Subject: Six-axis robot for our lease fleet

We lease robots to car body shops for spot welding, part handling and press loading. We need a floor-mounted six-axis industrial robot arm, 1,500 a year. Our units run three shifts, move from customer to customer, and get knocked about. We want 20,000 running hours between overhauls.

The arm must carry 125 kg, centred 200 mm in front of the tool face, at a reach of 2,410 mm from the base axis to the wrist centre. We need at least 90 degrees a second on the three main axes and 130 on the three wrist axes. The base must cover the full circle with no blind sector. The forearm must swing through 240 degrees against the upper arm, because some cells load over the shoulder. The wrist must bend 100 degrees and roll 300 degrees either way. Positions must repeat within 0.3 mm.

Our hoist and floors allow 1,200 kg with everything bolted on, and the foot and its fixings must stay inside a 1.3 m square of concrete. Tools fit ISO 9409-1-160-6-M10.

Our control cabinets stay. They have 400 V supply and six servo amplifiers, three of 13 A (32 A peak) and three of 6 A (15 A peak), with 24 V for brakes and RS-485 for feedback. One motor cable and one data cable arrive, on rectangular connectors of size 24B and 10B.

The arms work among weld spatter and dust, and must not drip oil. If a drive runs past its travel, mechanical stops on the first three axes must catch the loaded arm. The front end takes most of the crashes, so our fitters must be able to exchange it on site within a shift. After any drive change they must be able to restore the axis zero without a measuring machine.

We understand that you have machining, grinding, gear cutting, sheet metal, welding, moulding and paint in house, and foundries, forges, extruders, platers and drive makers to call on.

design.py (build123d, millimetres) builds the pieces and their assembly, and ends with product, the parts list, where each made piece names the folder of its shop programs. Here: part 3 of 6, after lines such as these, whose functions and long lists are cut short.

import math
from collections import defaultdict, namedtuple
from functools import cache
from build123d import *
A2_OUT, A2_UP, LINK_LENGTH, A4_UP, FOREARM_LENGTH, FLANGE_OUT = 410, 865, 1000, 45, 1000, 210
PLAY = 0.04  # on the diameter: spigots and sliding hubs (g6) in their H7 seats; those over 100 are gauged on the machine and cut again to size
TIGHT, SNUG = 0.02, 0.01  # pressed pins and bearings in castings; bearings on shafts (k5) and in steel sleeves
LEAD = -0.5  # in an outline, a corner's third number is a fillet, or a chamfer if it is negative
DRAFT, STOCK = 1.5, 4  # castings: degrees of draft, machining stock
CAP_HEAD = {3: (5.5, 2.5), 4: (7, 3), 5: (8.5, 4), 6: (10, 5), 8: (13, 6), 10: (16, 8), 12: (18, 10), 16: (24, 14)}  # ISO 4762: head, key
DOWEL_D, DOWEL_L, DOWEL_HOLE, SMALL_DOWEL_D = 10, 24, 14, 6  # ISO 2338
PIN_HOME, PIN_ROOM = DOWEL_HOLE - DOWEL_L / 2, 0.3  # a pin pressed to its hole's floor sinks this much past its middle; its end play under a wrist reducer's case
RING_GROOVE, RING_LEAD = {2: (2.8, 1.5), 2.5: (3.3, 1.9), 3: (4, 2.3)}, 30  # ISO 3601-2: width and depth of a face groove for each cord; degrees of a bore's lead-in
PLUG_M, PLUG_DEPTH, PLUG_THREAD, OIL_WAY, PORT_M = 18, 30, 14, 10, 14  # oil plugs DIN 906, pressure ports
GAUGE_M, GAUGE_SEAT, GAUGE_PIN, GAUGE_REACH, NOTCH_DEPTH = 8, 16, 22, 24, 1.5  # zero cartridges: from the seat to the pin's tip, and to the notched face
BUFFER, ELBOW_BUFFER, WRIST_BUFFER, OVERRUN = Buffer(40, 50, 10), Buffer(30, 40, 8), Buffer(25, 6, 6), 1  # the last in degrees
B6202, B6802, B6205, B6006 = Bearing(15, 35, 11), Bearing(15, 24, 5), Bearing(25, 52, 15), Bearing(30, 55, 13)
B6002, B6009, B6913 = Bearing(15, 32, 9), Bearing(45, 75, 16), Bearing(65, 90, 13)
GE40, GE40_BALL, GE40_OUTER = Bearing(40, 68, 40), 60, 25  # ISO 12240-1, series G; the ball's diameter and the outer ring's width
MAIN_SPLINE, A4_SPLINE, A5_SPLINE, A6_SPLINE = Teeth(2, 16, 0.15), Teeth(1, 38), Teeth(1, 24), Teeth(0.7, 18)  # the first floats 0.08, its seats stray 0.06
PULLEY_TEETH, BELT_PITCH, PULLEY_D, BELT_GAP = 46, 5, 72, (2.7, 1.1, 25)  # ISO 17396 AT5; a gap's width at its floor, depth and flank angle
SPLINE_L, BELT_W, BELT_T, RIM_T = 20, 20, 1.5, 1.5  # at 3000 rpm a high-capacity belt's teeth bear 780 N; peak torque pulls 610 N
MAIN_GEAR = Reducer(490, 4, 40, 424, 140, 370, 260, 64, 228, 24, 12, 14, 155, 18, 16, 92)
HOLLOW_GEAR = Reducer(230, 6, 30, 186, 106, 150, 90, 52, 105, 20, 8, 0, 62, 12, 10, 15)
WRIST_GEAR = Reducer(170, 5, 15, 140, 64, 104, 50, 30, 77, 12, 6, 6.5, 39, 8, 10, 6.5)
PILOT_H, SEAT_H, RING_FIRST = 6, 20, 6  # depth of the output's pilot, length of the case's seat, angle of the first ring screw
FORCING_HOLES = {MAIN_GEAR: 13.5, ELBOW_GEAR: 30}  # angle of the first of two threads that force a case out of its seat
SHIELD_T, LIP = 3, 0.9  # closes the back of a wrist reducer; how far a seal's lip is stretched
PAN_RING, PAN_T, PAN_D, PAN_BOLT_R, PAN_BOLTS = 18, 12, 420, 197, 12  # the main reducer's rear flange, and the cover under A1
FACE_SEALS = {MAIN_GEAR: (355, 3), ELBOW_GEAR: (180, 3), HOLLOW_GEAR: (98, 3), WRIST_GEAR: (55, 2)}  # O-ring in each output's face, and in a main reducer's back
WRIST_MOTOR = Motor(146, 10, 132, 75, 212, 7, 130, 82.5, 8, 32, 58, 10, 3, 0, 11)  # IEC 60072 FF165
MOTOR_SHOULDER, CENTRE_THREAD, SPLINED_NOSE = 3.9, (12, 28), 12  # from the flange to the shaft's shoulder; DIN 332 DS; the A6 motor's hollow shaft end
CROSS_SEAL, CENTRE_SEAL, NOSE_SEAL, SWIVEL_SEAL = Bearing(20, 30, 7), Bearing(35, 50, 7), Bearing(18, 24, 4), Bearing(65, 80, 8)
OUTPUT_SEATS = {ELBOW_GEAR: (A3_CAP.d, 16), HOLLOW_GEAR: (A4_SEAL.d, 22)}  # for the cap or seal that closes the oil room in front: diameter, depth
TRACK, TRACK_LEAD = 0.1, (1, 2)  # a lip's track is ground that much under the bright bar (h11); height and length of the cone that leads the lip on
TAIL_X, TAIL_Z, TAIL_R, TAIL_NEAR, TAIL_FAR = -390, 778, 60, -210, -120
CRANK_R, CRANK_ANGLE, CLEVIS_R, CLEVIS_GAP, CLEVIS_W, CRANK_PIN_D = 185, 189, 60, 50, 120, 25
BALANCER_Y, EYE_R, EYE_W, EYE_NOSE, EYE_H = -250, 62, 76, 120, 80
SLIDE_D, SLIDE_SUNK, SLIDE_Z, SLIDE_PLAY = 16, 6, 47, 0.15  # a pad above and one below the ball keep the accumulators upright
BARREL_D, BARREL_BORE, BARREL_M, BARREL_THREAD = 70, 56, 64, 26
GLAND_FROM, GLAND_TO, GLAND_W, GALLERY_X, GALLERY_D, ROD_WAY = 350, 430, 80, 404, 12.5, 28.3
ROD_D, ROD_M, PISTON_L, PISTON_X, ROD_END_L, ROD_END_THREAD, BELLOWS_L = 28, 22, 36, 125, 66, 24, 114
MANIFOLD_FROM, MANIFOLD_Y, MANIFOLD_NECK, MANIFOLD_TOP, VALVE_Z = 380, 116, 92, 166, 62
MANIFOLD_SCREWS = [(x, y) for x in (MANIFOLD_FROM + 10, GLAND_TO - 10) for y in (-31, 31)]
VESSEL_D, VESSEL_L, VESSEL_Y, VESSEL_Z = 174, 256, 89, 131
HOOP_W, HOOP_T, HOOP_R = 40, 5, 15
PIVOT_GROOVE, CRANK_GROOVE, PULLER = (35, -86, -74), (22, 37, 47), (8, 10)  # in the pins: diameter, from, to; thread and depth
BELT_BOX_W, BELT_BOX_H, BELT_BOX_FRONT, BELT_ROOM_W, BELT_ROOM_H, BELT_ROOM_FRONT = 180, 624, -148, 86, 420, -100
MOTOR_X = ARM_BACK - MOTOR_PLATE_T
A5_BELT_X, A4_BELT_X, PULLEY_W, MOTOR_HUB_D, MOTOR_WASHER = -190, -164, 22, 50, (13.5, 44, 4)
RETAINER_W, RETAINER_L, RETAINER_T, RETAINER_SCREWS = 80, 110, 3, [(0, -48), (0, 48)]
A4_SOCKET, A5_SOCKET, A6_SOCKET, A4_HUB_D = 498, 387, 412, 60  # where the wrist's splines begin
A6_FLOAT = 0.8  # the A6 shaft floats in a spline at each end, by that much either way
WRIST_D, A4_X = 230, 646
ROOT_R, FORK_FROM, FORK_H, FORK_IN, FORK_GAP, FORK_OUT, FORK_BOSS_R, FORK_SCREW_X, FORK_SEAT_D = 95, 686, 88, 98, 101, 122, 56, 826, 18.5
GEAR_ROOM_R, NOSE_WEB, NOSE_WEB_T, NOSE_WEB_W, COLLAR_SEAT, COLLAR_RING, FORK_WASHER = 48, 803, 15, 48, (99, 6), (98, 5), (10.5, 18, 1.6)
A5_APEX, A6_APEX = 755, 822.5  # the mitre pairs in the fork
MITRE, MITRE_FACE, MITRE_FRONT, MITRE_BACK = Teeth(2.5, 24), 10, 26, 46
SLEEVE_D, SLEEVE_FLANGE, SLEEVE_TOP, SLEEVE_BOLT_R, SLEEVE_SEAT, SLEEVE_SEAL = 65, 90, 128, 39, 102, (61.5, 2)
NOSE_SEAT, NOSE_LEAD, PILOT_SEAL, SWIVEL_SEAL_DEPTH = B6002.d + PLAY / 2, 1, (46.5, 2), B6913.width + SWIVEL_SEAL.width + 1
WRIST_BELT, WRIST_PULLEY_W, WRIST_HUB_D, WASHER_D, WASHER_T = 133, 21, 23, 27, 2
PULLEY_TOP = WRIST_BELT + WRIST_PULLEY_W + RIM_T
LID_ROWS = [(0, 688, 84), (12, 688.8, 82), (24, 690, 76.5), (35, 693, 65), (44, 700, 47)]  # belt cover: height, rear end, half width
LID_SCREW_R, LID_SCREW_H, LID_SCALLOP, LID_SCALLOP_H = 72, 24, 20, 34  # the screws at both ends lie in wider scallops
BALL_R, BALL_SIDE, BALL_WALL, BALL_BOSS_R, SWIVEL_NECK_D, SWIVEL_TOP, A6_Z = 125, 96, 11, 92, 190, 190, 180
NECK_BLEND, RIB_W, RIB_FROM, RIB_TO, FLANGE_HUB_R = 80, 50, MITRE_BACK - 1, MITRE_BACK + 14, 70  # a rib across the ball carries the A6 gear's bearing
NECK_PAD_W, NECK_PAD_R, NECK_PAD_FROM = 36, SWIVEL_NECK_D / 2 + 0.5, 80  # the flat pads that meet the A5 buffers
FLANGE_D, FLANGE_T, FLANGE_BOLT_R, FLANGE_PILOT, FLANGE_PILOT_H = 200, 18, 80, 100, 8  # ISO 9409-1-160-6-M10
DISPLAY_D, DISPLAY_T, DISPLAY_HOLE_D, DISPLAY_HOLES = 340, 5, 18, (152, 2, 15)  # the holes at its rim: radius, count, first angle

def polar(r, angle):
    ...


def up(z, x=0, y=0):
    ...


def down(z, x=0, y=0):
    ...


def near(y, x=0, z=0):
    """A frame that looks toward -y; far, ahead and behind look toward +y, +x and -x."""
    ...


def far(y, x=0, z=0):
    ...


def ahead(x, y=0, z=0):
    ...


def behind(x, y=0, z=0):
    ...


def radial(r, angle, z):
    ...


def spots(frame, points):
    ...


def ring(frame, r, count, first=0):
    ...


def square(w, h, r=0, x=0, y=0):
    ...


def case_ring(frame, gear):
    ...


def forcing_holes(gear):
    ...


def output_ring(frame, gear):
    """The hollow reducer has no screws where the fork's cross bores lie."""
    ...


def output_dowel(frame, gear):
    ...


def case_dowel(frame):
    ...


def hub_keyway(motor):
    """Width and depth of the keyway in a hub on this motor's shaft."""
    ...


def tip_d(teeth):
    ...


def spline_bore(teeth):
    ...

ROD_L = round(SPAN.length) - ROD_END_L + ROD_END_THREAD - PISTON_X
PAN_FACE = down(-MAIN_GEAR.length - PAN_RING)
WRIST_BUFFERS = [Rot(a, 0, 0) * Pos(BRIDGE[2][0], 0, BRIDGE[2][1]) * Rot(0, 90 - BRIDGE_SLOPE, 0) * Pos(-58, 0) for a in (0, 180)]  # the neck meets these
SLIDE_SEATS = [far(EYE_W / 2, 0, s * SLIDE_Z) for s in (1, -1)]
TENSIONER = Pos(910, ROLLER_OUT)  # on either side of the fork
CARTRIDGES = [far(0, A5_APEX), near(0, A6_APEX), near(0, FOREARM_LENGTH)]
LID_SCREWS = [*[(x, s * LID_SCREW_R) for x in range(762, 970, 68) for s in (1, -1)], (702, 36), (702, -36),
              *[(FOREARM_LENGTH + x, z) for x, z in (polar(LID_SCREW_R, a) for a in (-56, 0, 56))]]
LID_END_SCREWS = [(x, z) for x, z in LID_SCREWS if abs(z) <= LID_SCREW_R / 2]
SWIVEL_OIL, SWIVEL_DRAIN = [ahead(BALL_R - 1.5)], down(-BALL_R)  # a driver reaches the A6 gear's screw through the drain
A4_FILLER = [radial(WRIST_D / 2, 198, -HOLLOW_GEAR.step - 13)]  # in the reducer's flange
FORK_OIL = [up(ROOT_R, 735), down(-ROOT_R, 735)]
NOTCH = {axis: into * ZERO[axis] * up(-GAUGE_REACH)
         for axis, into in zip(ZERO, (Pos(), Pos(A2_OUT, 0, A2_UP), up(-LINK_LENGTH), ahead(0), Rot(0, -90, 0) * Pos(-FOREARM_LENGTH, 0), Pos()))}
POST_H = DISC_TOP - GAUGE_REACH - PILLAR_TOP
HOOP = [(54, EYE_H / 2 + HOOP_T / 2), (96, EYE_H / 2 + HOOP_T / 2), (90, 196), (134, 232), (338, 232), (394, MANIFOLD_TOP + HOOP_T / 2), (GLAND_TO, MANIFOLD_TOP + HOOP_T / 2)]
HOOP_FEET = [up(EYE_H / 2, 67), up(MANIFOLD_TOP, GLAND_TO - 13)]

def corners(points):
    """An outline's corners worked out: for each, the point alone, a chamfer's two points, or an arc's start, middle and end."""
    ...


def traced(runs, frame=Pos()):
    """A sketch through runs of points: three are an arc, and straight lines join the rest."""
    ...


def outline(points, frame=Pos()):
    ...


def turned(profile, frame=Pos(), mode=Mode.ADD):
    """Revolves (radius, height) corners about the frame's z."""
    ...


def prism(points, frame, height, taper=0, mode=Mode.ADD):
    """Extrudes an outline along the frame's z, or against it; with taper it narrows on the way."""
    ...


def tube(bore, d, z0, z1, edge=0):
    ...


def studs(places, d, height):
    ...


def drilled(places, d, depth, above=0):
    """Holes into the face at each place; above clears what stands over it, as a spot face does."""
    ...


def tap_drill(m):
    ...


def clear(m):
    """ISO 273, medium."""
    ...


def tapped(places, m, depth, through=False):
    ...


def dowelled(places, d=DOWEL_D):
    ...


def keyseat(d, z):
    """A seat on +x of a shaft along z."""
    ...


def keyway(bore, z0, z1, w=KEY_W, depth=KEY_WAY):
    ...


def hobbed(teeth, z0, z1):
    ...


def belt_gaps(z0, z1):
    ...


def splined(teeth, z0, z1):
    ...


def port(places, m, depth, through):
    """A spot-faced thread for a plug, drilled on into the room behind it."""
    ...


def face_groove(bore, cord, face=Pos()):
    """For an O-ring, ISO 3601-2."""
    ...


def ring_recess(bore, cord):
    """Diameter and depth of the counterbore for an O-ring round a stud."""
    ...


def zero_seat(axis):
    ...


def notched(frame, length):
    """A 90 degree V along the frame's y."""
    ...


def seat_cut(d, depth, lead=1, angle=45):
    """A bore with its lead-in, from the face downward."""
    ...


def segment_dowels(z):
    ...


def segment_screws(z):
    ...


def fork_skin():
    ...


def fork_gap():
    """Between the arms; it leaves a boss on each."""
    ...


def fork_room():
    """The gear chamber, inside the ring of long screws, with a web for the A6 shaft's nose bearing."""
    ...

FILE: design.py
@cache
def make_fork():
    drive = far(FORK_OUT, FOREARM_LENGTH)
    with BuildPart() as fork:
        add(fork_skin())
        add([fork_gap(), fork_room()], mode=Mode.SUBTRACT)
        prism(square(600, 2 * FORK_OUT, x=A4_X + 300), up(-200), 400, mode=Mode.INTERSECT)
        drilled([far(FORK_IN, FOREARM_LENGTH)], 2 * FORK_BOSS_R + 2, 2 * FORK_IN)
        turned(seat_cut(SLEEVE_FLANGE, PILOT_H, 0.5, RING_LEAD), behind(A4_X), Mode.SUBTRACT)
        turned(seat_cut(SLEEVE_D, 50, angle=RING_LEAD), behind(A4_X + PILOT_H), Mode.SUBTRACT)
        drilled(output_ring(ahead(FORK_SCREW_X), HOLLOW_GEAR), FORK_SEAT_D, 0, above=45)
        drilled(output_ring(ahead(FORK_SCREW_X), HOLLOW_GEAR), clear(HOLLOW_GEAR.out_m), FORK_SCREW_X - A4_X)
        dowelled(output_dowel(ahead(A4_X) * down(0), HOLLOW_GEAR))
        for frame in CARTRIDGES:
            turned(seat_cut(SLEEVE_D, SLEEVE_SEAT, angle=RING_LEAD), frame * up(FORK_OUT), Mode.SUBTRACT)
            tapped(ring(frame * up(FORK_OUT), SLEEVE_BOLT_R, 4, 45), 5, 12)
        turned(seat_cut(NOSE_SEAT, NOSE_WEB_T, NOSE_LEAD), behind(NOSE_WEB), Mode.SUBTRACT)
        drilled(FORK_OIL, PLUG_M, PLUG_THREAD)
        drilled(FORK_OIL, tap_drill(PLUG_M), PLUG_THREAD + 3)
        drilled(FORK_OIL, OIL_WAY, ROOT_R - GEAR_ROOM_R + 1)
        drilled([drive], *COLLAR_SEAT)
        turned(seat_cut(WRIST_GEAR.pilot_d, 24, angle=RING_LEAD), drive * up(-COLLAR_SEAT[1]), Mode.SUBTRACT)
        drilled(output_dowel(drive, WRIST_GEAR), DOWEL_D, 30)
        drilled(output_ring(drive, WRIST_GEAR), clear(WRIST_GEAR.out_m), 30)
        tapped(spots(near(-FORK_OUT), LID_SCREWS) + spots(far(FORK_OUT), LID_SCREWS), 5, 14)
        tapped([near(-FORK_OUT) * TENSIONER, far(FORK_OUT) * TENSIONER], 8, 14)
        tapped(WRIST_BUFFERS, WRIST_BUFFER.m, 2 * WRIST_BUFFER.m)
        dowelled([NOTCH["A4"]])
        zero_seat("A5")
    return fork.part


def lid_outline(back, half, corner):
    return [(back, -half, corner), (FOREARM_LENGTH + half, -half, half), (FOREARM_LENGTH + half, half, half), (back, half, corner)]


@cache
def belt_cover_casting():
    rows = [(-STOCK / 2, *LID_ROWS[0][1:]), *LID_ROWS[1:]]
    with BuildPart() as cover:
        loft([outline(lid_outline(back, half, 20), up(z)) for z, back, half in rows])
        loft([outline(lid_outline(back, half, half - 2), up(z)) for z, back, half in ((-3, 706, 62), (26, 711, 58), (40, 718, 42))], ruled=True, mode=Mode.SUBTRACT)
    return cover.part


@cache
def make_belt_cover():
    with BuildPart() as cover:
        add(belt_cover_casting())
        split(bisect_by=Plane.XY)
        drilled(spots(up(LID_SCREW_H), LID_SCREWS), 11, 0, above=30)
        drilled(spots(up(LID_SCALLOP_H), LID_END_SCREWS), LID_SCALLOP, 0, above=20)
        drilled(spots(up(LID_SCREW_H), LID_SCREWS), clear(5), LID_SCREW_H)
    return cover.part


WRIST_SEAT = WRIST_GEAR.step + WRIST_GEAR.flange_t  # from a wrist reducer's output face to its seat


@cache
def swivel_skin():
    side, neck, top = BALL_SIDE + STOCK, SWIVEL_NECK_D / 2, SWIVEL_TOP + STOCK
    meet = math.degrees(math.acos((neck + NECK_BLEND) / (BALL_R + NECK_BLEND)))
    centre = Vector(polar(BALL_R + NECK_BLEND, meet))
    with BuildPart() as skin:
        revolve(traced([[polar(BALL_R, a) for a in (-90, 0, meet)], [centre - polar(NECK_BLEND, a) for a in (meet, meet / 2, 0)], [(neck, top), (0, top)]], ahead(0)), Axis.Z)
        prism(square(400, 2 * side), up(-200), 400, mode=Mode.INTERSECT)
        turned(tube(0, 2 * BALL_BOSS_R, -side, side), far(0))
        for face in (ahead(neck - 8), behind(8 - neck)):
            prism(square(NECK_PAD_W, SWIVEL_TOP - 4 - NECK_PAD_FROM, 6, y=(SWIVEL_TOP - 4 + NECK_PAD_FROM) / 2), face, NECK_PAD_R + 8 - neck, 5)
    return skin.part


@cache
def swivel_room():
    seat, support = WRIST_GEAR.body_d / 2, B6913.d / 2 - 2 * STOCK
    with BuildPart() as room:
        Sphere(BALL_R - BALL_WALL, rotation=(90, 0, -90))
        prism(square(400, 124, y=-8), up(-200), 400, mode=Mode.INTERSECT)
        turned([(0, -152), (support, -150), (support, 0), (seat - STOCK, 0), (seat - STOCK, 150), (0, 153)], far(0))
        floor = A6_Z - WRIST_SEAT - SEAT_H
        turned([(0, 78), (50, 78), (seat + 3, 100), (seat + 3, floor), (seat - STOCK, floor), (seat - STOCK, 250), (0, 253)])
        prism(square(RIB_W, RIB_TO - RIB_FROM, 3, y=(RIB_FROM + RIB_TO) / 2), ahead(-BALL_R), 2 * BALL_R, mode=Mode.SUBTRACT)
    return room.part


@cache
def make_swivel_housing():
    with BuildPart() as swivel:
        add(swivel_skin())
        add(swivel_room(), mode=Mode.SUBTRACT)
        prism(square(400, 2 * BALL_SIDE), up(SWIVEL_TOP), -400, mode=Mode.INTERSECT)
        for seat, depth in ((up(A6_Z - WRIST_SEAT), SEAT_H), (far(FORK_IN - WRIST_SEAT), SEAT_H + 5)):
            drilled([seat], WRIST_GEAR.flange_d + 2, 0, above=40)
            turned(seat_cut(WRIST_GEAR.body_d, depth), seat, Mode.SUBTRACT)
            tapped(case_ring(seat, WRIST_GEAR), WRIST_GEAR.ring_m, 14)
            drilled(case_dowel(seat), SMALL_DOWEL_D, DOWEL_HOLE)
        turned(seat_cut(B6202.d, RIB_TO - RIB_FROM), up(RIB_TO), Mode.SUBTRACT)
        drilled([SWIVEL_DRAIN], PLUG_M, PLUG_THREAD)
        turned(seat_cut(B6913.d - TIGHT, B6913.width), near(-BALL_SIDE), Mode.SUBTRACT)
        turned(seat_cut(SWIVEL_SEAL.d, SWIVEL_SEAL_DEPTH - B6913.width), near(B6913.width - BALL_SIDE), Mode.SUBTRACT)
        port(SWIVEL_OIL, PORT_M, 12, 12)
        zero_seat("A6")
        dowelled([NOTCH["A5"]])
    return swivel.part


FLANGE_UNDER, FLANGE_NOTCH, FLANGE_SPIGOT_R, FLANGE_RECESS = FLANGE_OUT - FLANGE_T, 8, (WRIST_GEAR.pilot_d - PLAY) / 2, (16, A6_Z + 1)  # the recess clears the input's end screw
TOOL_FLANGE = [(0, FLANGE_RECESS[1]), FLANGE_RECESS, (FLANGE_RECESS[0], A6_Z - PILOT_H + 1), (FLANGE_SPIGOT_R, A6_Z - PILOT_H + 1, LEAD), (FLANGE_SPIGOT_R, A6_Z), (FLANGE_HUB_R, A6_Z, LEAD),
               (FLANGE_HUB_R, FLANGE_UNDER), (FLANGE_D / 2, FLANGE_UNDER, -1), (FLANGE_D / 2, FLANGE_OUT, -1), (FLANGE_PILOT / 2, FLANGE_OUT, LEAD),
               (FLANGE_PILOT / 2, FLANGE_OUT - FLANGE_PILOT_H), (0, FLANGE_OUT - FLANGE_PILOT_H)]


@cache
def make_tool_flange():
    """ISO 9409-1-160-6-M10. It caps the A6 reducer and so closes the swivel housing's oil room."""
    with BuildPart() as flange:
        turned(TOOL_FLANGE)
        drilled(output_ring(up(FLANGE_UNDER), WRIST_GEAR), 18, 0, above=12)
        drilled(output_ring(up(FLANGE_UNDER), WRIST_GEAR), clear(WRIST_GEAR.out_m), FLANGE_UNDER - A6_Z)
        tapped(ring(up(FLANGE_OUT), FLANGE_BOLT_R, 6, 30), 10, FLANGE_T, through=True)
        drilled([up(FLANGE_OUT, FLANGE_BOLT_R)], DOWEL_D, FLANGE_T)
        dowelled(output_dowel(down(A6_Z), WRIST_GEAR))
        notched(NOTCH["A6"], FLANGE_NOTCH)
        turned([(0, -NOTCH_DEPTH), (NOTCH_DEPTH + 0.98, 1), (0, 1)], NOTCH["A6"] * Pos(0, FLANGE_NOTCH / 2), Mode.SUBTRACT)
    return flange.part


@cache
def make_display_disc():
    with BuildPart() as disc:
        studs([Pos()], DISPLAY_D, DISPLAY_T)
        drilled(ring(up(DISPLAY_T), FLANGE_BOLT_R, 6, 30), clear(10), DISPLAY_T)
        drilled(ring(up(DISPLAY_T), *DISPLAY_HOLES), DISPLAY_HOLE_D, DISPLAY_T)
    return disc.part


# ================================================================ zero setting
NOTCH_PIN = tube(0, DOWEL_D + TIGHT, -DOWEL_HOLE, 0, LEAD)
NOTCH_POST = [(0, -POST_H - DOWEL_L / 2), ((DOWEL_D + TIGHT) / 2, -POST_H - DOWEL_L / 2, LEAD), ((DOWEL_D + TIGHT) / 2, -POST_H), (8.5, -POST_H, LEAD), (8.5, 0, LEAD), (0, 0)]
HOLDER_X, HOLDER_W, HOLDER_T = A4_X - HOLLOW_GEAR.step, 56, 25


def holder_screws(frame):
    """The two top screws of the A4 reducer's ring."""
    return case_ring(frame, HOLLOW_GEAR)[4:6]


def notch_piece(profile):
    """Pressed in with its notch across the cartridge's way."""
    with BuildPart() as pin:
        turned(profile)
        notched(Pos(), 2 * DOWEL_D)
    return pin.part


@cache
def make_notch_pin():
    return notch_piece(NOTCH_PIN)


@cache
def make_notch_post():
    return notch_piece(NOTCH_POST)


@cache
def make_cartridge_holder():
    """Holds the A4 cartridge over the fork's root."""
    half, r, top = HOLDER_W / 2, ROOT_R + 2, ROOT_R + GAUGE_REACH
    foot = math.sqrt(r ** 2 - half ** 2)
    with BuildPart() as holder:
        shoulders = corners([(half, foot), (half, top, 10), (-half, top, 10), (-half, foot)])[1:3]
        extrude(traced([[(-half, foot), (0, r), (half, foot)], *shoulders], up(HOLDER_X)), HOLDER_T, dir=(0, 0, 1))
        drilled(holder_screws(up(HOLDER_X + HOLDER_T)), clear(HOLLOW_GEAR.ring_m), HOLDER_T)
        zero_seat("A4")
    return holder.part


# ================================================================ wrist drive train; z runs along the forearm
A4_END, A5_END, A6_END, A6_START = A4_SOCKET + SPLINE_L, A5_SOCKET + SPLINE_L, A6_SOCKET + SPLINE_L, MOTOR_X + SPLINED_NOSE - SPLINE_L
A4_TUBE, A5_TUBE, WRIST_TUBE = (48.3, 32.3), (28, 16), (35, 21)  # stock: outside, bore
COLLAR_D, RUN_OUT = 20, 18  # bright bar of the short shafts; room for the hob
A4_START, A4_KEY, A5_KEY, MITRE_KEY, PULLEY_KEY = -134, -114, A5_BELT_X + 12, 37, WRIST_BELT + 7


def seat_r(bearing):
    return (bearing.bore + SNUG) / 2


def housing_r(bearing):
    return (bearing.d - SNUG) / 2


def neck(teeth, z0):
    """The run-out groove beside a spline: diameter, from, to."""
    return round(teeth.module * (teeth.count - 2.5) - 0.2, 1), z0, z0 + RUN_OUT


def grooved(*grooves):
    for d, z0, z1 in grooves:
        turned(tube(d, d + 30, z0, z1), mode=Mode.SUBTRACT)


def forearm_tube(stock, bearing, start, shoulder, teeth, socket):
    """The outside of a drive tube from its rear end to its front end."""
    return [(seat_r(bearing), start, LEAD), (seat_r(bearing), shoulder), (stock[0] / 2, shoulder), (stock[0] / 2, socket - RUN_OUT),
            (tip_d(teeth) / 2, socket - RUN_OUT), (tip_d(teeth) / 2, socket + SPLINE_L, LEAD), (stock[1] / 2, socket + SPLINE_L)]


BORE_CLIP, BORE_CLIP_T, BORE_CLIP_BACK, BORE_CLIP_LUG = (55, A4_BELT_X + 3, A4_BELT_X + 5.15), 2, 4.7, 6.7  # DIN 472, 52: its groove, thickness and widths
A5_BEARING_X = BORE_CLIP[2]  # the belt's 610 N put 640 N on this bearing of 14 kN: 77,000 hours at 2250 rpm
A4_SHAFT = [*forearm_tube(A4_TUBE, B6009, A4_START, BELT_ROOM_FRONT + B6009.width, A4_SPLINE, A4_SOCKET), (A4_TUBE[1] / 2, A4_START)]
A5_SHAFT = [*forearm_tube(A5_TUBE, B6205, A5_BELT_X, A5_BEARING_X + B6205.width, A5_SPLINE, A5_SOCKET), (A5_TUBE[1] / 2, A5_BELT_X)]
A6_SHAFT = tube(0, tip_d(A6_SPLINE), A6_START, A6_END, LEAD)
A4_NECKS, A5_NECKS = [neck(A4_SPLINE, A4_SOCKET - RUN_OUT)], [neck(A5_SPLINE, A5_SOCKET - RUN_OUT)]
A6_NECKS = [neck(A6_SPLINE, A6_START + SPLINE_L), neck(A6_SPLINE, A6_SOCKET - RUN_OUT)]

@cache
def make_a4_shaft():
    with BuildPart() as shaft:
        turned(A4_SHAFT)
        grooved(*A4_NECKS)
        keyseat(B6009.bore, A4_KEY)
        hobbed(A4_SPLINE, A4_SOCKET, A4_END)
    return shaft.part


@cache
def make_a5_shaft():
    with BuildPart() as shaft:
        turned(A5_SHAFT)
        grooved(*A5_NECKS)
        keyseat(B6205.bore, A5_KEY)
        hobbed(A5_SPLINE, A5_SOCKET, A5_END)
    return shaft.part


@cache
def make_a6_shaft():
    with BuildPart() as shaft:
        turned(A6_SHAFT)
        grooved(*A6_NECKS)
        hobbed(A6_SPLINE, A6_START, A6_START + SPLINE_L)
        hobbed(A6_SPLINE, A6_SOCKET, A6_END)
    return shaft.part


MOTOR_HUB_TO = A4_BELT_X + PULLEY_W - MOTOR_X


def motor_pulley_profile(belt_x):
    """As on every pulley, the hub is knurled 0.3 over its size where the rim is pressed on against the teeth."""
    z, bore, hub, tip = belt_x - MOTOR_X, WRIST_MOTOR.shaft_d / 2, (MOTOR_HUB_D + 2 * TIGHT) / 2, PULLEY_D / 2
    nose = [(MOTOR_WASHER[1] / 2, z + PULLEY_W), (MOTOR_WASHER[1] / 2, MOTOR_HUB_TO, LEAD)] if z + PULLEY_W < MOTOR_HUB_TO else []
    return [(bore, MOTOR_SHOULDER, LEAD), (hub, MOTOR_SHOULDER, LEAD), (hub, z), (tip, z), (tip, z + PULLEY_W, LEAD), *nose, (bore, MOTOR_HUB_TO, LEAD)]


def motor_pulley(belt_x):
    """Slides on the motor's keyed shaft, and the centre bolt clamps it to the shoulder; the motor's own two bearings carry the belt."""
    turned(motor_pulley_profile(belt_x))
    keyway(WRIST_MOTOR.shaft_d, MOTOR_SHOULDER, MOTOR_HUB_TO, *hub_keyway(WRIST_MOTOR))
    belt_gaps(belt_x - MOTOR_X, belt_x - MOTOR_X + PULLEY_W)


@cache
def make_bearing_retainer():
    """Captive between the A4 shaft's bearing and its pulley; it pushes the outer ring home and keeps it there."""
    with BuildPart() as retainer:
        prism(square(RETAINER_W, RETAINER_L, 36), Pos(), RETAINER_T)
        drilled([up(RETAINER_T)], B6009.d - 8, RETAINER_T)
        drilled(spots(up(RETAINER_T), RETAINER_SCREWS), clear(5), RETAINER_T)
    return retainer.part


@cache
def make_a4_motor_pulley():
    with BuildPart() as pulley:
        motor_pulley(A4_BELT_X)
    return pulley.part


@cache
def make_a5_motor_pulley():
    with BuildPart() as pulley:
        motor_pulley(A5_BELT_X)
    return pulley.part


def shaft_pulley_outside(start, hub_d, neck_d):
    """The teeth, the rim's seat and the step down from it."""
    hub, tip, face = (hub_d + 2 * TIGHT) / 2, PULLEY_D / 2, start + PULLEY_W
    return [(tip, start, LEAD), (tip, face), (hub, face), (hub, face + 3, LEAD), (neck_d / 2, face + 3)]


# Each pulley's nose bears on its bearing's inner ring, and its set screw stands a quarter turn from the key. The A4 pulley houses the A5 shaft's bearing
A4_NECK_D, A4_NOSE_D, A5_NOSE_D, A4_BORE, A5_HOUSING = 58, 54, 33, B6009.bore - TIGHT, B6205.d - 2 * TIGHT
A4_PULLEY = [*shaft_pulley_outside(A4_BELT_X, A4_HUB_D, A4_NECK_D), (A4_NECK_D / 2, BELT_ROOM_FRONT - 2), (A4_NOSE_D / 2, BELT_ROOM_FRONT), (A4_BORE / 2, BELT_ROOM_FRONT, LEAD),
             (A4_BORE / 2, A5_BEARING_X + B6205.width), (A5_HOUSING / 2, A5_BEARING_X + B6205.width), (A5_HOUSING / 2, A4_BELT_X, LEAD)]
A5_PULLEY = [*shaft_pulley_outside(A5_BELT_X, MOTOR_HUB_D, A5_NOSE_D), (A5_NOSE_D / 2, A5_BEARING_X), (B6205.bore / 2, A5_BEARING_X, LEAD), (B6205.bore / 2, A5_BELT_X)]
A4_SCREW, A5_SCREW = radial(A4_NECK_D / 2, 90, A4_KEY), radial(PULLEY_D / 2, 90, A5_KEY)


@cache
def make_a4_shaft_pulley():
    with BuildPart() as pulley:
        turned(A4_PULLEY)
        turned(tube(0, *BORE_CLIP), mode=Mode.SUBTRACT)
        keyway(B6009.bore, A5_BEARING_X + B6205.width, BELT_ROOM_FRONT)
        tapped([A4_SCREW], 5, (A4_NECK_D - B6009.bore) / 2 + 1, through=True)
        belt_gaps(A4_BELT_X, A4_BELT_X + PULLEY_W)
    return pulley.part


@cache
def make_a5_shaft_pulley():
    with BuildPart() as pulley:
        turned(A5_PULLEY)
        keyway(B6205.bore, A5_BELT_X, A5_BEARING_X)
        tapped([A5_SCREW], 5, (PULLEY_D - B6205.bore) / 2 + 1, through=True)
        belt_gaps(A5_BELT_X, A5_BELT_X + PULLEY_W)
    return pulley.part


WRIST_HUB_R, WRIST_TEETH_TO = WRIST_HUB_D / 2 + TIGHT, WRIST_BELT + WRIST_PULLEY_W
WRIST_PULLEY_BLANK = [(B6202.bore / 2, SLEEVE_TOP, LEAD), (WRIST_HUB_R, SLEEVE_TOP, -1), (WRIST_HUB_R, WRIST_BELT), (PULLEY_D / 2, WRIST_BELT),
                      (PULLEY_D / 2, WRIST_TEETH_TO, LEAD), (WRIST_HUB_D / 2 - 0.15, WRIST_TEETH_TO), (WRIST_HUB_D / 2 - 0.15, PULLEY_TOP - 0.3, -0.3),
                      (B6202.bore / 2, PULLEY_TOP - 0.3)]


@cache
def make_wrist_pulley():
    with BuildPart() as pulley:
        turned(WRIST_PULLEY_BLANK)
        keyway(B6202.bore, SLEEVE_TOP, PULLEY_TOP)
        belt_gaps(WRIST_BELT, WRIST_TEETH_TO)
    return pulley.part


def plain(profile):
    """A piece that is one revolve."""
    with BuildPart() as piece:
        turned(profile)
    return piece.part


@cache
def make_motor_rim():
    return plain(tube(MOTOR_HUB_D, PULLEY_D + 5, 0, RIM_T))


@cache
def make_a4_rim():
    return plain(tube(A4_HUB_D, PULLEY_D + 5, 0, RIM_T))


@cache
def make_wrist_rim():
    return plain(tube(WRIST_HUB_D, PULLEY_D + 5, 0, RIM_T))


@cache
def make_clamp_washer():
    return plain(tube(clear(5), WASHER_D, 0, WASHER_T))


def seal_track(seal, z0, z1):
    """A ground collar; the lip comes on over the cone at z1."""
    r = (seal.bore - TRACK) / 2
    return [(r, z0, -0.3), (r, z1 - TRACK_LEAD[1]), (r - TRACK_LEAD[0], z1)]


def stub_shaft(start, collar_from, collar_to, end, seal=None):
    r = seat_r(B6202)
    collar = seal_track(seal, collar_from, collar_to) if seal else [(COLLAR_D / 2, collar_from, -0.3), (COLLAR_D / 2, collar_to, -0.3)]
    return [(0, start), (r, start, LEAD), (r, collar_from), *collar, (r, collar_to), (r, end, LEAD), (0, end)]


END_THREAD = 12
CROSS_SHAFT = stub_shaft(MITRE_FRONT + 0.5, MITRE_BACK + B6202.width, SLEEVE_TOP - B6202.width, PULLEY_TOP - 0.5, CROSS_SEAL)
A5_INPUT = stub_shaft(FORK_IN - 44, FORK_IN - PILOT_H, SLEEVE_TOP - B6202.width, PULLEY_TOP - 0.5, CROSS_SEAL)
A6_INPUT = stub_shaft(MITRE_FRONT + 0.5, MITRE_BACK + B6202.width, A6_Z - WRIST_GEAR.length, A6_Z - PILOT_H - 0.5)
CROSS_KEYS, A5_INPUT_KEYS, A6_INPUT_KEYS = (MITRE_KEY, PULLEY_KEY), (FORK_IN - 22, PULLEY_KEY), (MITRE_KEY, A6_Z - 48)


def keyed_shaft(profile, keys, ends):
    turned(profile)
    for z in keys:
        keyseat(B6202.bore, z)
    tapped([down(profile[0][1]), up(profile[-1][1])][-ends:], 5, END_THREAD)


@cache
def make_cross_shaft():
    with BuildPart() as shaft:
        keyed_shaft(CROSS_SHAFT, CROSS_KEYS, 2)
    return shaft.part


@cache
def make_a5_input_shaft():
    with BuildPart() as shaft:
        keyed_shaft(A5_INPUT, A5_INPUT_KEYS, 1)
    return shaft.part


@cache
def make_a6_input_shaft():
    with BuildPart() as shaft:
        keyed_shaft(A6_INPUT, A6_INPUT_KEYS, 2)
    return shaft.part


CENTRE_FROM, CENTRE_TO, CLIP_X = A4_X - PILOT_H, A5_APEX - MITRE_BACK, A5_APEX - MITRE_FRONT
NOSE_X = CLIP_X + B6802.width + NOSE_SEAL.width + 1
BUSH_FROM, BUSH_TO, BUSH_BORE = A6_END + 11, A6_END + 27, 19  # the bush only steadies the shaft's tail
TIP_FROM, TIP_TO = NOSE_WEB + 2, NOSE_WEB + 2 + B6002.width  # the first A6 gear runs between two bearings; this one takes 280 N at rated torque, for 50,000 hours
A5_WRIST_SHAFT = [(spline_bore(A5_SPLINE) / 2, A5_SOCKET, LEAD), (14.8, A5_SOCKET, LEAD), (14.8, CENTRE_FROM - 4.5), (seat_r(B6006), CENTRE_FROM - 4), (seat_r(B6006), CENTRE_FROM + B6006.width),
                  *seal_track(CENTRE_SEAL, CENTRE_FROM + B6006.width, CENTRE_TO - B6006.width), (seat_r(B6006), CENTRE_TO - B6006.width), (seat_r(B6006), NOSE_X, LEAD),
                  (housing_r(B6802), NOSE_X, LEAD), (housing_r(B6802), CLIP_X), (WRIST_TUBE[1] / 2, CLIP_X), (WRIST_TUBE[1] / 2, BUSH_TO), (spline_bore(A5_SPLINE) / 2, BUSH_TO)]
CLIP_GROOVE = (28.6, CLIP_X, CLIP_X + 1.6)  # DIN 471, 30
A6_WRIST_SHAFT = [(0, A6_END + 5), (spline_bore(A6_SPLINE) / 2, A6_END + 5), (spline_bore(A6_SPLINE) / 2, A6_SOCKET, LEAD), ((BUSH_BORE - 0.06) / 2, A6_SOCKET, LEAD),
                  ((BUSH_BORE - 0.06) / 2, BUSH_TO + 0.5), (COLLAR_D / 2, BUSH_TO + 0.5), (COLLAR_D / 2, CLIP_X - 1), (8.8, CLIP_X), (seat_r(B6802), CLIP_X),
                  (seat_r(B6802), TIP_TO - 0.5, LEAD), (0, TIP_TO - 0.5)]
SHAFT_BUSH = tube(BUSH_BORE, spline_bore(A5_SPLINE) + 2 * TIGHT, BUSH_FROM, BUSH_TO, -0.3)
GEAR_SPACER = tube(B6802.bore + PLAY, NOSE_SEAL.bore, CLIP_X + B6802.width, A6_APEX - MITRE_BACK, -0.3)  # ground for the lip that runs on it
NOSE_SPACER = tube(15.1, 19, A6_APEX - MITRE_FRONT, TIP_FROM, -0.3)


@cache
def make_a5_wrist_shaft():
    with BuildPart() as shaft:
        turned(A5_WRIST_SHAFT)
        grooved(CLIP_GROOVE)
        keyseat(B6006.bore, A5_APEX - MITRE_KEY)
        splined(A5_SPLINE, A5_SOCKET, A5_END + 1)
    return shaft.part


@cache
def make_a6_wrist_shaft():
    with BuildPart() as shaft:
        keyed_shaft(A6_WRIST_SHAFT, [A6_APEX - MITRE_KEY], 1)
        splined(A6_SPLINE, A6_SOCKET, A6_END + A6_FLOAT)
    return shaft.part


@cache
def make_shaft_bush():
    return plain(SHAFT_BUSH)


@cache
def make_gear_spacer():
    return plain(GEAR_SPACER)


@cache
def make_nose_spacer():
    return plain(NOSE_SPACER)


def bearing_seat(bearing, mouth, inward):
    """Part of a sleeve's inside, from its mouth on; inward is 1 or -1 along z."""
    return [(housing_r(bearing), mouth, LEAD), (housing_r(bearing), mouth + inward * bearing.width)]


def seal_seat(seal, mouth, floor, end):
    """The same for a seal, with the narrower bore that runs on behind it."""
    return [(seal.d / 2, mouth, LEAD), (seal.d / 2, floor), (seal.d / 2 - 2, floor), (seal.d / 2 - 2, end)]


# In the cross and centre sleeves an open bearing runs in the oil before the seal; in each sleeve the bearing on the dry side is sealed and greased
SLEEVE_R, PILOT_R, PILOT_FROM = (SLEEVE_D - PLAY) / 2, (WRIST_GEAR.pilot_d - PLAY) / 2, FORK_IN - PILOT_H + 1
CROSS_SEAL_Z, CENTRE_SEAL_Z, PILOT_SEAL_Z = MITRE_BACK + B6202.width + CROSS_SEAL.width + 2, CENTRE_TO - B6006.width - CENTRE_SEAL.width - 2, PILOT_FROM + CROSS_SEAL.width + 2
CROSS_SLEEVE = [(SLEEVE_R, MITRE_BACK, -1), (SLEEVE_R, FORK_OUT), (SLEEVE_FLANGE / 2, FORK_OUT, LEAD), (SLEEVE_FLANGE / 2, SLEEVE_TOP, LEAD), *bearing_seat(B6202, SLEEVE_TOP, -1),
                *seal_seat(CROSS_SEAL, MITRE_BACK + B6202.width, CROSS_SEAL_Z, SLEEVE_TOP - B6202.width)[::-1], *bearing_seat(B6202, MITRE_BACK, 1)[::-1]]
CENTRE_STEP = A4_X + PILOT_H - 0.2  # clear of the fork, which must seat on the A4 output's face; the gears' thrust holds the sleeve back
CENTRE_SLEEVE = [((SLEEVE_FLANGE - PLAY) / 2, CENTRE_FROM, LEAD), ((SLEEVE_FLANGE - PLAY) / 2, CENTRE_STEP, LEAD), (SLEEVE_R, CENTRE_STEP), (SLEEVE_R, CENTRE_TO, -1),
                 *bearing_seat(B6006, CENTRE_TO, -1), *seal_seat(CENTRE_SEAL, CENTRE_TO - B6006.width, CENTRE_SEAL_Z, CENTRE_FROM + B6006.width), *bearing_seat(B6006, CENTRE_FROM, 1)[::-1]]
COLLAR_FROM, COLLAR_TO = FORK_OUT - COLLAR_SEAT[1], FORK_OUT - COLLAR_SEAT[1] + COLLAR_RING[1]
PILOT_SLEEVE = [(PILOT_R, PILOT_FROM, LEAD), (PILOT_R, COLLAR_FROM), (COLLAR_RING[0] / 2, COLLAR_FROM, LEAD), (COLLAR_RING[0] / 2, COLLAR_TO, LEAD), (29, COLLAR_TO), (29, SLEEVE_TOP, LEAD),
                *bearing_seat(B6202, SLEEVE_TOP, -1), *seal_seat(CROSS_SEAL, PILOT_FROM, PILOT_SEAL_Z, SLEEVE_TOP - B6202.width)[::-1]]
CROSS_GROOVE, CENTRE_GROOVE, PILOT_GROOVE = ((d - 3.2, z, z + 2.8) for d, z in ((SLEEVE_D, FORK_OUT - 16), (SLEEVE_D, A4_X + 24), (WRIST_GEAR.pilot_d, FORK_OUT - 16)))  # ISO 3601-2, for a 2 mm cord
FORCING_THREADS = ring(up(COLLAR_TO), WRIST_GEAR.out_r, 2, 90)


@cache
def make_cross_sleeve():
    with BuildPart() as sleeve:
        turned(CROSS_SLEEVE)
        grooved(CROSS_GROOVE)
        drilled(ring(up(SLEEVE_TOP), SLEEVE_BOLT_R, 4, 45), clear(5), SLEEVE_TOP - FORK_OUT)
    return sleeve.part


@cache
def make_centre_sleeve():
    """Its flange also centres the fork on the A4 output."""
    with BuildPart() as sleeve:
        turned(CENTRE_SLEEVE)
        grooved(CENTRE_GROOVE)
    return sleeve.part


@cache
def make_pilot_sleeve():
    """Centres the A5 output in the fork; its collar spreads the load of the screws' heads and keeps the dowel in. Two threads force it off."""
    with BuildPart() as sleeve:
        turned(PILOT_SLEEVE)
        grooved(PILOT_GROOVE)
        tapped(FORCING_THREADS, 5, COLLAR_RING[1], through=True)
        drilled(output_ring(up(COLLAR_TO), WRIST_GEAR), clear(WRIST_GEAR.out_m), COLLAR_RING[1])
    return sleeve.part


# ================================================================ counterbalance
# The tube seats in the gland on its shoulder. The eye is turned on the long thread until it stands square to the gland, and is locked by the nut
TUBE_FROM, TUBE_TO, TUBE_NUT_D, TUBE_NUT_H = EYE_NOSE - BARREL_THREAD, GLAND_FROM + BARREL_THREAD, 80, 14
TUBE_SHOULDER = EYE_NOSE + TUBE_NUT_H + 5
CYLINDER_TUBE = [(BARREL_BORE / 2, TUBE_FROM, -1), (BARREL_M / 2, TUBE_FROM, -1.5), (BARREL_M / 2, TUBE_SHOULDER), (BARREL_D / 2, TUBE_SHOULDER), (BARREL_D / 2, GLAND_FROM),
                 (BARREL_M / 2, GLAND_FROM), (BARREL_M / 2, TUBE_TO, -1.5), (BARREL_BORE / 2, TUBE_TO, -1)]
TUBE_RELIEFS = [(61.4, TUBE_SHOULDER - 4, TUBE_SHOULDER), (61.4, GLAND_FROM, GLAND_FROM + 4)]
SOCKET_DEPTH, SOCKET_RELIEF = BARREL_THREAD + 6, (BARREL_M + 0.6, BARREL_THREAD, BARREL_THREAD + 6)
BREATHER, GAUGE_PORT = near(-EYE_W / 2, 70), near(-GLAND_W / 2, GALLERY_X - 4)
GLAND_NOSE, GLAND_CHAMBER = (60, 14), (44, 62)  # diameter and length
ROD_GUIDE, ROD_SEAL, ROD_WIPER = (32, 412, 427), (36, 429.5, 435.8), (36, 439, 444)  # ISO 3547, ISO 5597, ISO 6195: diameter, from, to
PISTON_SEAL, PISTON_HOLES, ROD_FLATS, FLAT_L = (46, 14, 22), spots(down(0), [(-18, 0), (18, 0)]), 24, 10  # holes and flats take the spanners
TUBE_SEAL, CORE_SEAL = (66.2, 4), (23, 3)  # counterbores of gland and piston, over O-rings in the thread reliefs
VESSEL_SEAL, VESSEL_STUD, PORT_SEAL, PORT_STUD = (23, 2.5), 16, (15, 2), 12  # the O-ring under the shoulder, and the stud's length: accumulators; gauge and valve


@cache
def make_cylinder_tube():
    with BuildPart() as barrel:
        turned(CYLINDER_TUBE)
        grooved(*TUBE_RELIEFS)
    return barrel.part


def tube_socket(face):
    drilled([face], BARREL_M, SOCKET_DEPTH)
    drilled([face * up(-BARREL_THREAD)], SOCKET_RELIEF[0], SOCKET_DEPTH - BARREL_THREAD)


def eye_outline(nose):
    x = math.sqrt(EYE_R ** 2 - (EYE_H / 2) ** 2)
    return [[(x, EYE_H / 2), (-EYE_R, 0), (x, -EYE_H / 2)], [(nose, -EYE_H / 2), (nose, EYE_H / 2)]]


@cache
def make_cylinder_eye():
    """The pull turns the pivot pin by a third of a degree; the eye's spherical bearing follows it."""
    with BuildPart() as eye:
        extrude(traced(eye_outline(EYE_NOSE), near(0)), EYE_W / 2, both=True)
        fillet([e for e in eye.edges().filter_by(Axis.Y) if 0 < e.center().X < EYE_R], 12)
        turned(seat_cut(GE40.d - TIGHT, (EYE_W + GE40_OUTER) / 2), near(-EYE_W / 2), Mode.SUBTRACT)
        drilled([near(-EYE_W / 2)], GE40.d - 8, EYE_W)
        drilled(SLIDE_SEATS, SLIDE_D, SLIDE_SUNK)
        tube_socket(ahead(EYE_NOSE))
        drilled([ahead(EYE_NOSE)], 25, 58)
        drilled([BREATHER], PLUG_M, 14)
        drilled([BREATHER], tap_drill(PLUG_M), EYE_W / 2)
        tapped(HOOP_FEET[:1], 8, 14)
    return eye.part


EYE_CAP = [(0, EYE_W / 2), (29, EYE_W / 2), (29, GE40_OUTER / 2), (GE40.d / 2 + TIGHT, GE40_OUTER / 2, -1), (GE40.d / 2 + TIGHT, EYE_W / 2), (39, EYE_W / 2),
           (39, EYE_W / 2 + 6, -2), (0, EYE_W / 2 + 6)]
PIVOT_SPACER = tube(GE40.bore + 0.2, 48, BALANCER_Y - TAIL_NEAR, -GE40.width / 2, LEAD)
PIVOT_PIN = [(0, -108), (seat_r(GE40), -108, -1), (seat_r(GE40), GE40.width / 2), (24, GE40.width / 2), (24, GE40.width / 2 + 8, -1), (0, GE40.width / 2 + 8)]
SLIDE_PAD = tube(0, SLIDE_D + 4 * TIGHT, -SLIDE_SUNK, TAIL_NEAR - BALANCER_Y - EYE_W / 2 - SLIDE_PLAY, LEAD)
CRANK_PIN = [(0, 14 - CLEVIS_W / 2), ((CRANK_PIN_D - PLAY) / 2, 14 - CLEVIS_W / 2, -1), ((CRANK_PIN_D - PLAY) / 2, CLEVIS_W / 2), (15, CLEVIS_W / 2),
             (15, CLEVIS_W / 2 + 3, -1), (0, CLEVIS_W / 2 + 3)]


@cache
def make_eye_cap():
    return plain(EYE_CAP)


@cache
def make_pivot_spacer():
    return plain(PIVOT_SPACER)


@cache
def make_slide_pad():
    return plain(SLIDE_PAD)


def locked_pin(profile, groove):
    """A set screw stands in its groove; the thread in its head takes a puller."""
    with BuildPart() as pin:
        turned(profile)
        grooved(groove)
        tapped([up(profile[-1][1])], *PULLER)
    return pin.part


@cache
def make_pivot_pin():
    return locked_pin(PIVOT_PIN, PIVOT_GROOVE)


@cache
def make_crank_pin():
    return locked_pin(CRANK_PIN, CRANK_GROOVE)


@cache
def make_gland():
    with BuildPart() as gland:
        prism(square(GLAND_W, GLAND_W), ahead(GLAND_FROM), GLAND_TO - GLAND_FROM)
        turned(tube(0, GLAND_NOSE[0], GLAND_TO - 1, GLAND_TO + GLAND_NOSE[1], -1), ahead(0))
        tube_socket(behind(GLAND_FROM))
        drilled([behind(GLAND_FROM)], *TUBE_SEAL)
        drilled([behind(GLAND_FROM)], *GLAND_CHAMBER)
        drilled([behind(GLAND_FROM)], ROD_WAY, 100)
        for seat in (ROD_GUIDE, ROD_SEAL, ROD_WIPER):
            turned(tube(0, *seat), ahead(0), Mode.SUBTRACT)
        drilled([up(GLAND_W / 2, GALLERY_X)], GALLERY_D, GLAND_W / 2)
        drilled([GAUGE_PORT], PORT_M, PORT_STUD + 3)
        drilled([GAUGE_PORT], *ring_recess(*PORT_SEAL))
        drilled([GAUGE_PORT], GALLERY_D, GLAND_W / 2)
        tapped(spots(up(GLAND_W / 2), MANIFOLD_SCREWS), 8, 16)
    return gland.part


VESSEL_PORTS = [behind(MANIFOLD_FROM, s * VESSEL_Y, VESSEL_Z) for s in (-1, 1)]
GALLERY_PLUGS = [near(-MANIFOLD_Y, GALLERY_X, VESSEL_Z), far(MANIFOLD_Y, GALLERY_X, VESSEL_Z), ahead(GLAND_TO, VESSEL_Y, VESSEL_Z)]
PORT_COVER, PORT_COVER_SIZE, PORT_COVER_BOLTS = ahead(GLAND_TO, -VESSEL_Y, VESSEL_Z), (40, 66, 10), [(0, -22), (0, 22)]  # over the port at which the oil is bled
VALVE_PORT, MANIFOLD_SEAL = near(-GLAND_W / 2, GALLERY_X, VALVE_Z), (21, 1.9)
MANIFOLD_SIDE = [(GLAND_W / 2, GLAND_W / 2, 0), (GLAND_W / 2, MANIFOLD_NECK, 11), (MANIFOLD_Y, MANIFOLD_NECK, 4), (MANIFOLD_Y, MANIFOLD_TOP, 4)]
MANIFOLD = MANIFOLD_SIDE + [(-y, z, r) for y, z, r in MANIFOLD_SIDE[::-1]]


@cache
def make_manifold():
    """Leads the oil from the rod side of the piston to both accumulators."""
    with BuildPart() as block:
        prism(MANIFOLD, ahead(MANIFOLD_FROM), GLAND_TO - MANIFOLD_FROM)
        drilled([down(GLAND_W / 2, GALLERY_X)], GALLERY_D, VESSEL_Z - GLAND_W / 2 + 10)
        drilled([down(GLAND_W / 2, GALLERY_X)], *MANIFOLD_SEAL)
        drilled(GALLERY_PLUGS[:1], GALLERY_D, 2 * MANIFOLD_Y)
        drilled([GALLERY_PLUGS[2], PORT_COVER], GALLERY_D, 36)
        drilled([PORT_COVER], *MANIFOLD_SEAL)
        tapped(spots(PORT_COVER, PORT_COVER_BOLTS), 10, 18)
        drilled([VALVE_PORT], GALLERY_D, GLAND_W / 2 + 10)
        drilled(GALLERY_PLUGS, PORT_M, 12)
        drilled([VALVE_PORT], PORT_M, PORT_STUD + 3)
        drilled([VALVE_PORT], *ring_recess(*PORT_SEAL))
        drilled(VESSEL_PORTS, ROD_M, VESSEL_STUD + 3)
        drilled(VESSEL_PORTS, *ring_recess(*VESSEL_SEAL))
        drilled(VESSEL_PORTS, tap_drill(ROD_M), 28)
        drilled(spots(up(MANIFOLD_TOP), MANIFOLD_SCREWS), clear(8), MANIFOLD_TOP - GLAND_W / 2)
        tapped(HOOP_FEET[1:], 8, 14)
    return block.part


@cache
def make_port_cover():
    width, height, thickness = PORT_COVER_SIZE
    with BuildPart() as cover:
        prism(square(width, height), Pos(), thickness)
        drilled(spots(up(thickness), PORT_COVER_BOLTS), clear(10), thickness)
    return cover.part


PISTON = [(ROD_M / 2, 0), (BARREL_BORE / 2 - PLAY, 0, -1), (BARREL_BORE / 2 - PLAY, PISTON_L, -1), (CORE_SEAL[0] / 2, PISTON_L, -0.3),
          (CORE_SEAL[0] / 2, PISTON_L - CORE_SEAL[1]), (ROD_M / 2, PISTON_L - CORE_SEAL[1])]
ROD_SHOULDER = ROD_L - ROD_END_THREAD
PISTON_ROD = [(0, 0), (ROD_M / 2, 0, -1.2), (ROD_M / 2, PISTON_L), (ROD_D / 2 - PLAY, PISTON_L, -1), (ROD_D / 2 - PLAY, ROD_SHOULDER, -1), (ROD_M / 2, ROD_SHOULDER),
              (ROD_M / 2, ROD_L, -1.2), (0, ROD_L)]
SPANNER_FLATS = [radial(ROD_FLATS / 2, a, ROD_SHOULDER - FLAT_L / 2 + 1) for a in (0, 180)]
ROD_RELIEFS = [(19.8, PISTON_L - 3, PISTON_L), (19.8, ROD_SHOULDER, ROD_SHOULDER + 3)]


@cache
def make_piston():
    with BuildPart() as piston:
        turned(PISTON)
        grooved(PISTON_SEAL)
        drilled(PISTON_HOLES, 5, 6)
    return piston.part


@cache
def make_piston_rod():
    with BuildPart() as rod:
        turned(PISTON_ROD)
        grooved(*ROD_RELIEFS)
        for flat in SPANNER_FLATS:
            prism(square(ROD_D, FLAT_L), flat, ROD_D, mode=Mode.SUBTRACT)
    return rod.part


@cache
def make_guard_hoop():
    """A flat bar bent over the accumulators."""
    with BuildPart() as hoop:
        with BuildLine(Plane.XZ) as path:
            FilletPolyline(*HOOP, radius=HOOP_R)
        sweep(outline(square(HOOP_W, HOOP_T), ahead(HOOP[0][0], 0, HOOP[0][1])), path.line)
        drilled([foot * up(HOOP_T) for foot in HOOP_FEET], clear(8), HOOP_T)
    return hoop.part


# ================================================================ bought: cycloidal reducers, output face at z = 0
def reducer_levels(gear):
    """Bore radius of the case; where the carrier's front plate ends and its rear plate begins."""
    return (gear.out_d + gear.body_d) / 4, -round(0.4 * gear.length), -round(0.72 * gear.length)


def carrier_posts(gear):
    """Places and diameter of the posts that join the carrier's plates through the discs."""
    _, front, _ = reducer_levels(gear)
    return (output_ring(up(front), gear), 30) if gear is MAIN_GEAR else (ring(up(front), (gear.input_d + gear.out_d) / 4 - 2, 6), round(gear.out_d / 7))


@cache
def make_reducer_case(gear):
    bore, front, rear = reducer_levels(gear)
    seat, body = -gear.step - gear.flange_t, (gear.body_d - PLAY) / 2
    with BuildPart() as case:
        turned([(bore, -gear.step), (gear.flange_d / 2, -gear.step, -1), (gear.flange_d / 2, seat, LEAD), (body, seat), (body, -gear.length, -1), (bore, -gear.length)])
        studs(ring(up(rear), bore - 0.5, 20), bore - gear.out_d / 2 + 3, front - rear)  # the pin ring
        turned(tube(gear.body_d - 4.8, gear.body_d + 1, seat - 12, seat - 8), mode=Mode.SUBTRACT)
        drilled(case_ring(up(-gear.step), gear), clear(gear.ring_m), gear.flange_t)
        if gear in FORCING_HOLES:
            drilled(forcing_holes(gear), gear.ring_m, gear.flange_t)
        if gear.sunk:
            drilled(case_ring(up(-gear.step), gear), CAP_HEAD[gear.ring_m][0] + gear.ring_m / 4, gear.sunk)
        if gear is MAIN_GEAR:
            drilled(segment_screws(-gear.step), 10, 20)
            dowelled(segment_dowels(-gear.step))
            back = -gear.length - PAN_RING
            turned([(bore, -gear.length), (body - 1, -gear.length), (body - 1, back, -1), (172, back), (172, -gear.length - 1), (bore, -gear.length - 1)])
            face_groove(*FACE_SEALS[gear], PAN_FACE)
            drilled(ring(PAN_FACE, PAN_BOLT_R, PAN_BOLTS), 6, 12)
        if gear is HOLLOW_GEAR:
            drilled(A4_FILLER, PLUG_M, PLUG_THREAD)
            drilled(A4_FILLER, OIL_WAY, gear.flange_d / 2 - bore + 1)
        if gear is WRIST_GEAR:
            drilled(case_dowel(down(-WRIST_SEAT)), SMALL_DOWEL_D, DOWEL_L - DOWEL_HOLE + PIN_ROOM)
            turned(tube(gear.input_d + 1, gear.body_d - 4, -gear.length, SHIELD_T - gear.length))
    return case.part


@cache
def make_reducer_output(gear):
    _, front, rear = reducer_levels(gear)
    with BuildPart() as carrier:
        turned(tube(gear.input_d + 0.08, gear.out_d, front, 0, LEAD))
        studs([place * up(rear - front) for place in carrier_posts(gear)[0]], carrier_posts(gear)[1], front - rear)
        turned(tube(gear.input_d + 0.08, gear.out_d, (SHIELD_T + 0.5) * (gear is WRIST_GEAR) - gear.length, rear, LEAD))
        turned(seat_cut(gear.pilot_d, PILOT_H, 0.5), mode=Mode.SUBTRACT)
        drilled(output_ring(Pos(), gear), *((clear(gear.out_m), gear.length) if gear is MAIN_GEAR else (gear.out_m, 23)))
        face_groove(*FACE_SEALS[gear])
        if gear in OUTPUT_SEATS:
            d, depth = OUTPUT_SEATS[gear]
            turned(seat_cut(d, depth - PILOT_H), up(-PILOT_H), Mode.SUBTRACT)
        drilled(output_dowel(Pos(), gear), DOWEL_D, DOWEL_L / 2)
    return carrier.part


@cache
def make_reducer_disc(gear):
    """One of two; its lobes are drawn fewer and clear of the pins."""
    _, front, rear = reducer_levels(gear)
    r, lobes = gear.out_d / 2, 19
    with BuildPart() as disc:
        rim = traced([[polar(r - 4, k * 360 / lobes), polar(r + 1, (k + 0.5) * 360 / lobes), polar(r - 4, (k + 1) * 360 / lobes)] for k in range(lobes)], up(front))
        extrude(rim, (front - rear) / 2 - 0.5, dir=(0, 0, -1))
        drilled(carrier_posts(gear)[0], carrier_posts(gear)[1] + 0.2, front - rear)
        drilled([up(front)], gear.input_d + 6.1, front - rear)
    return disc.part
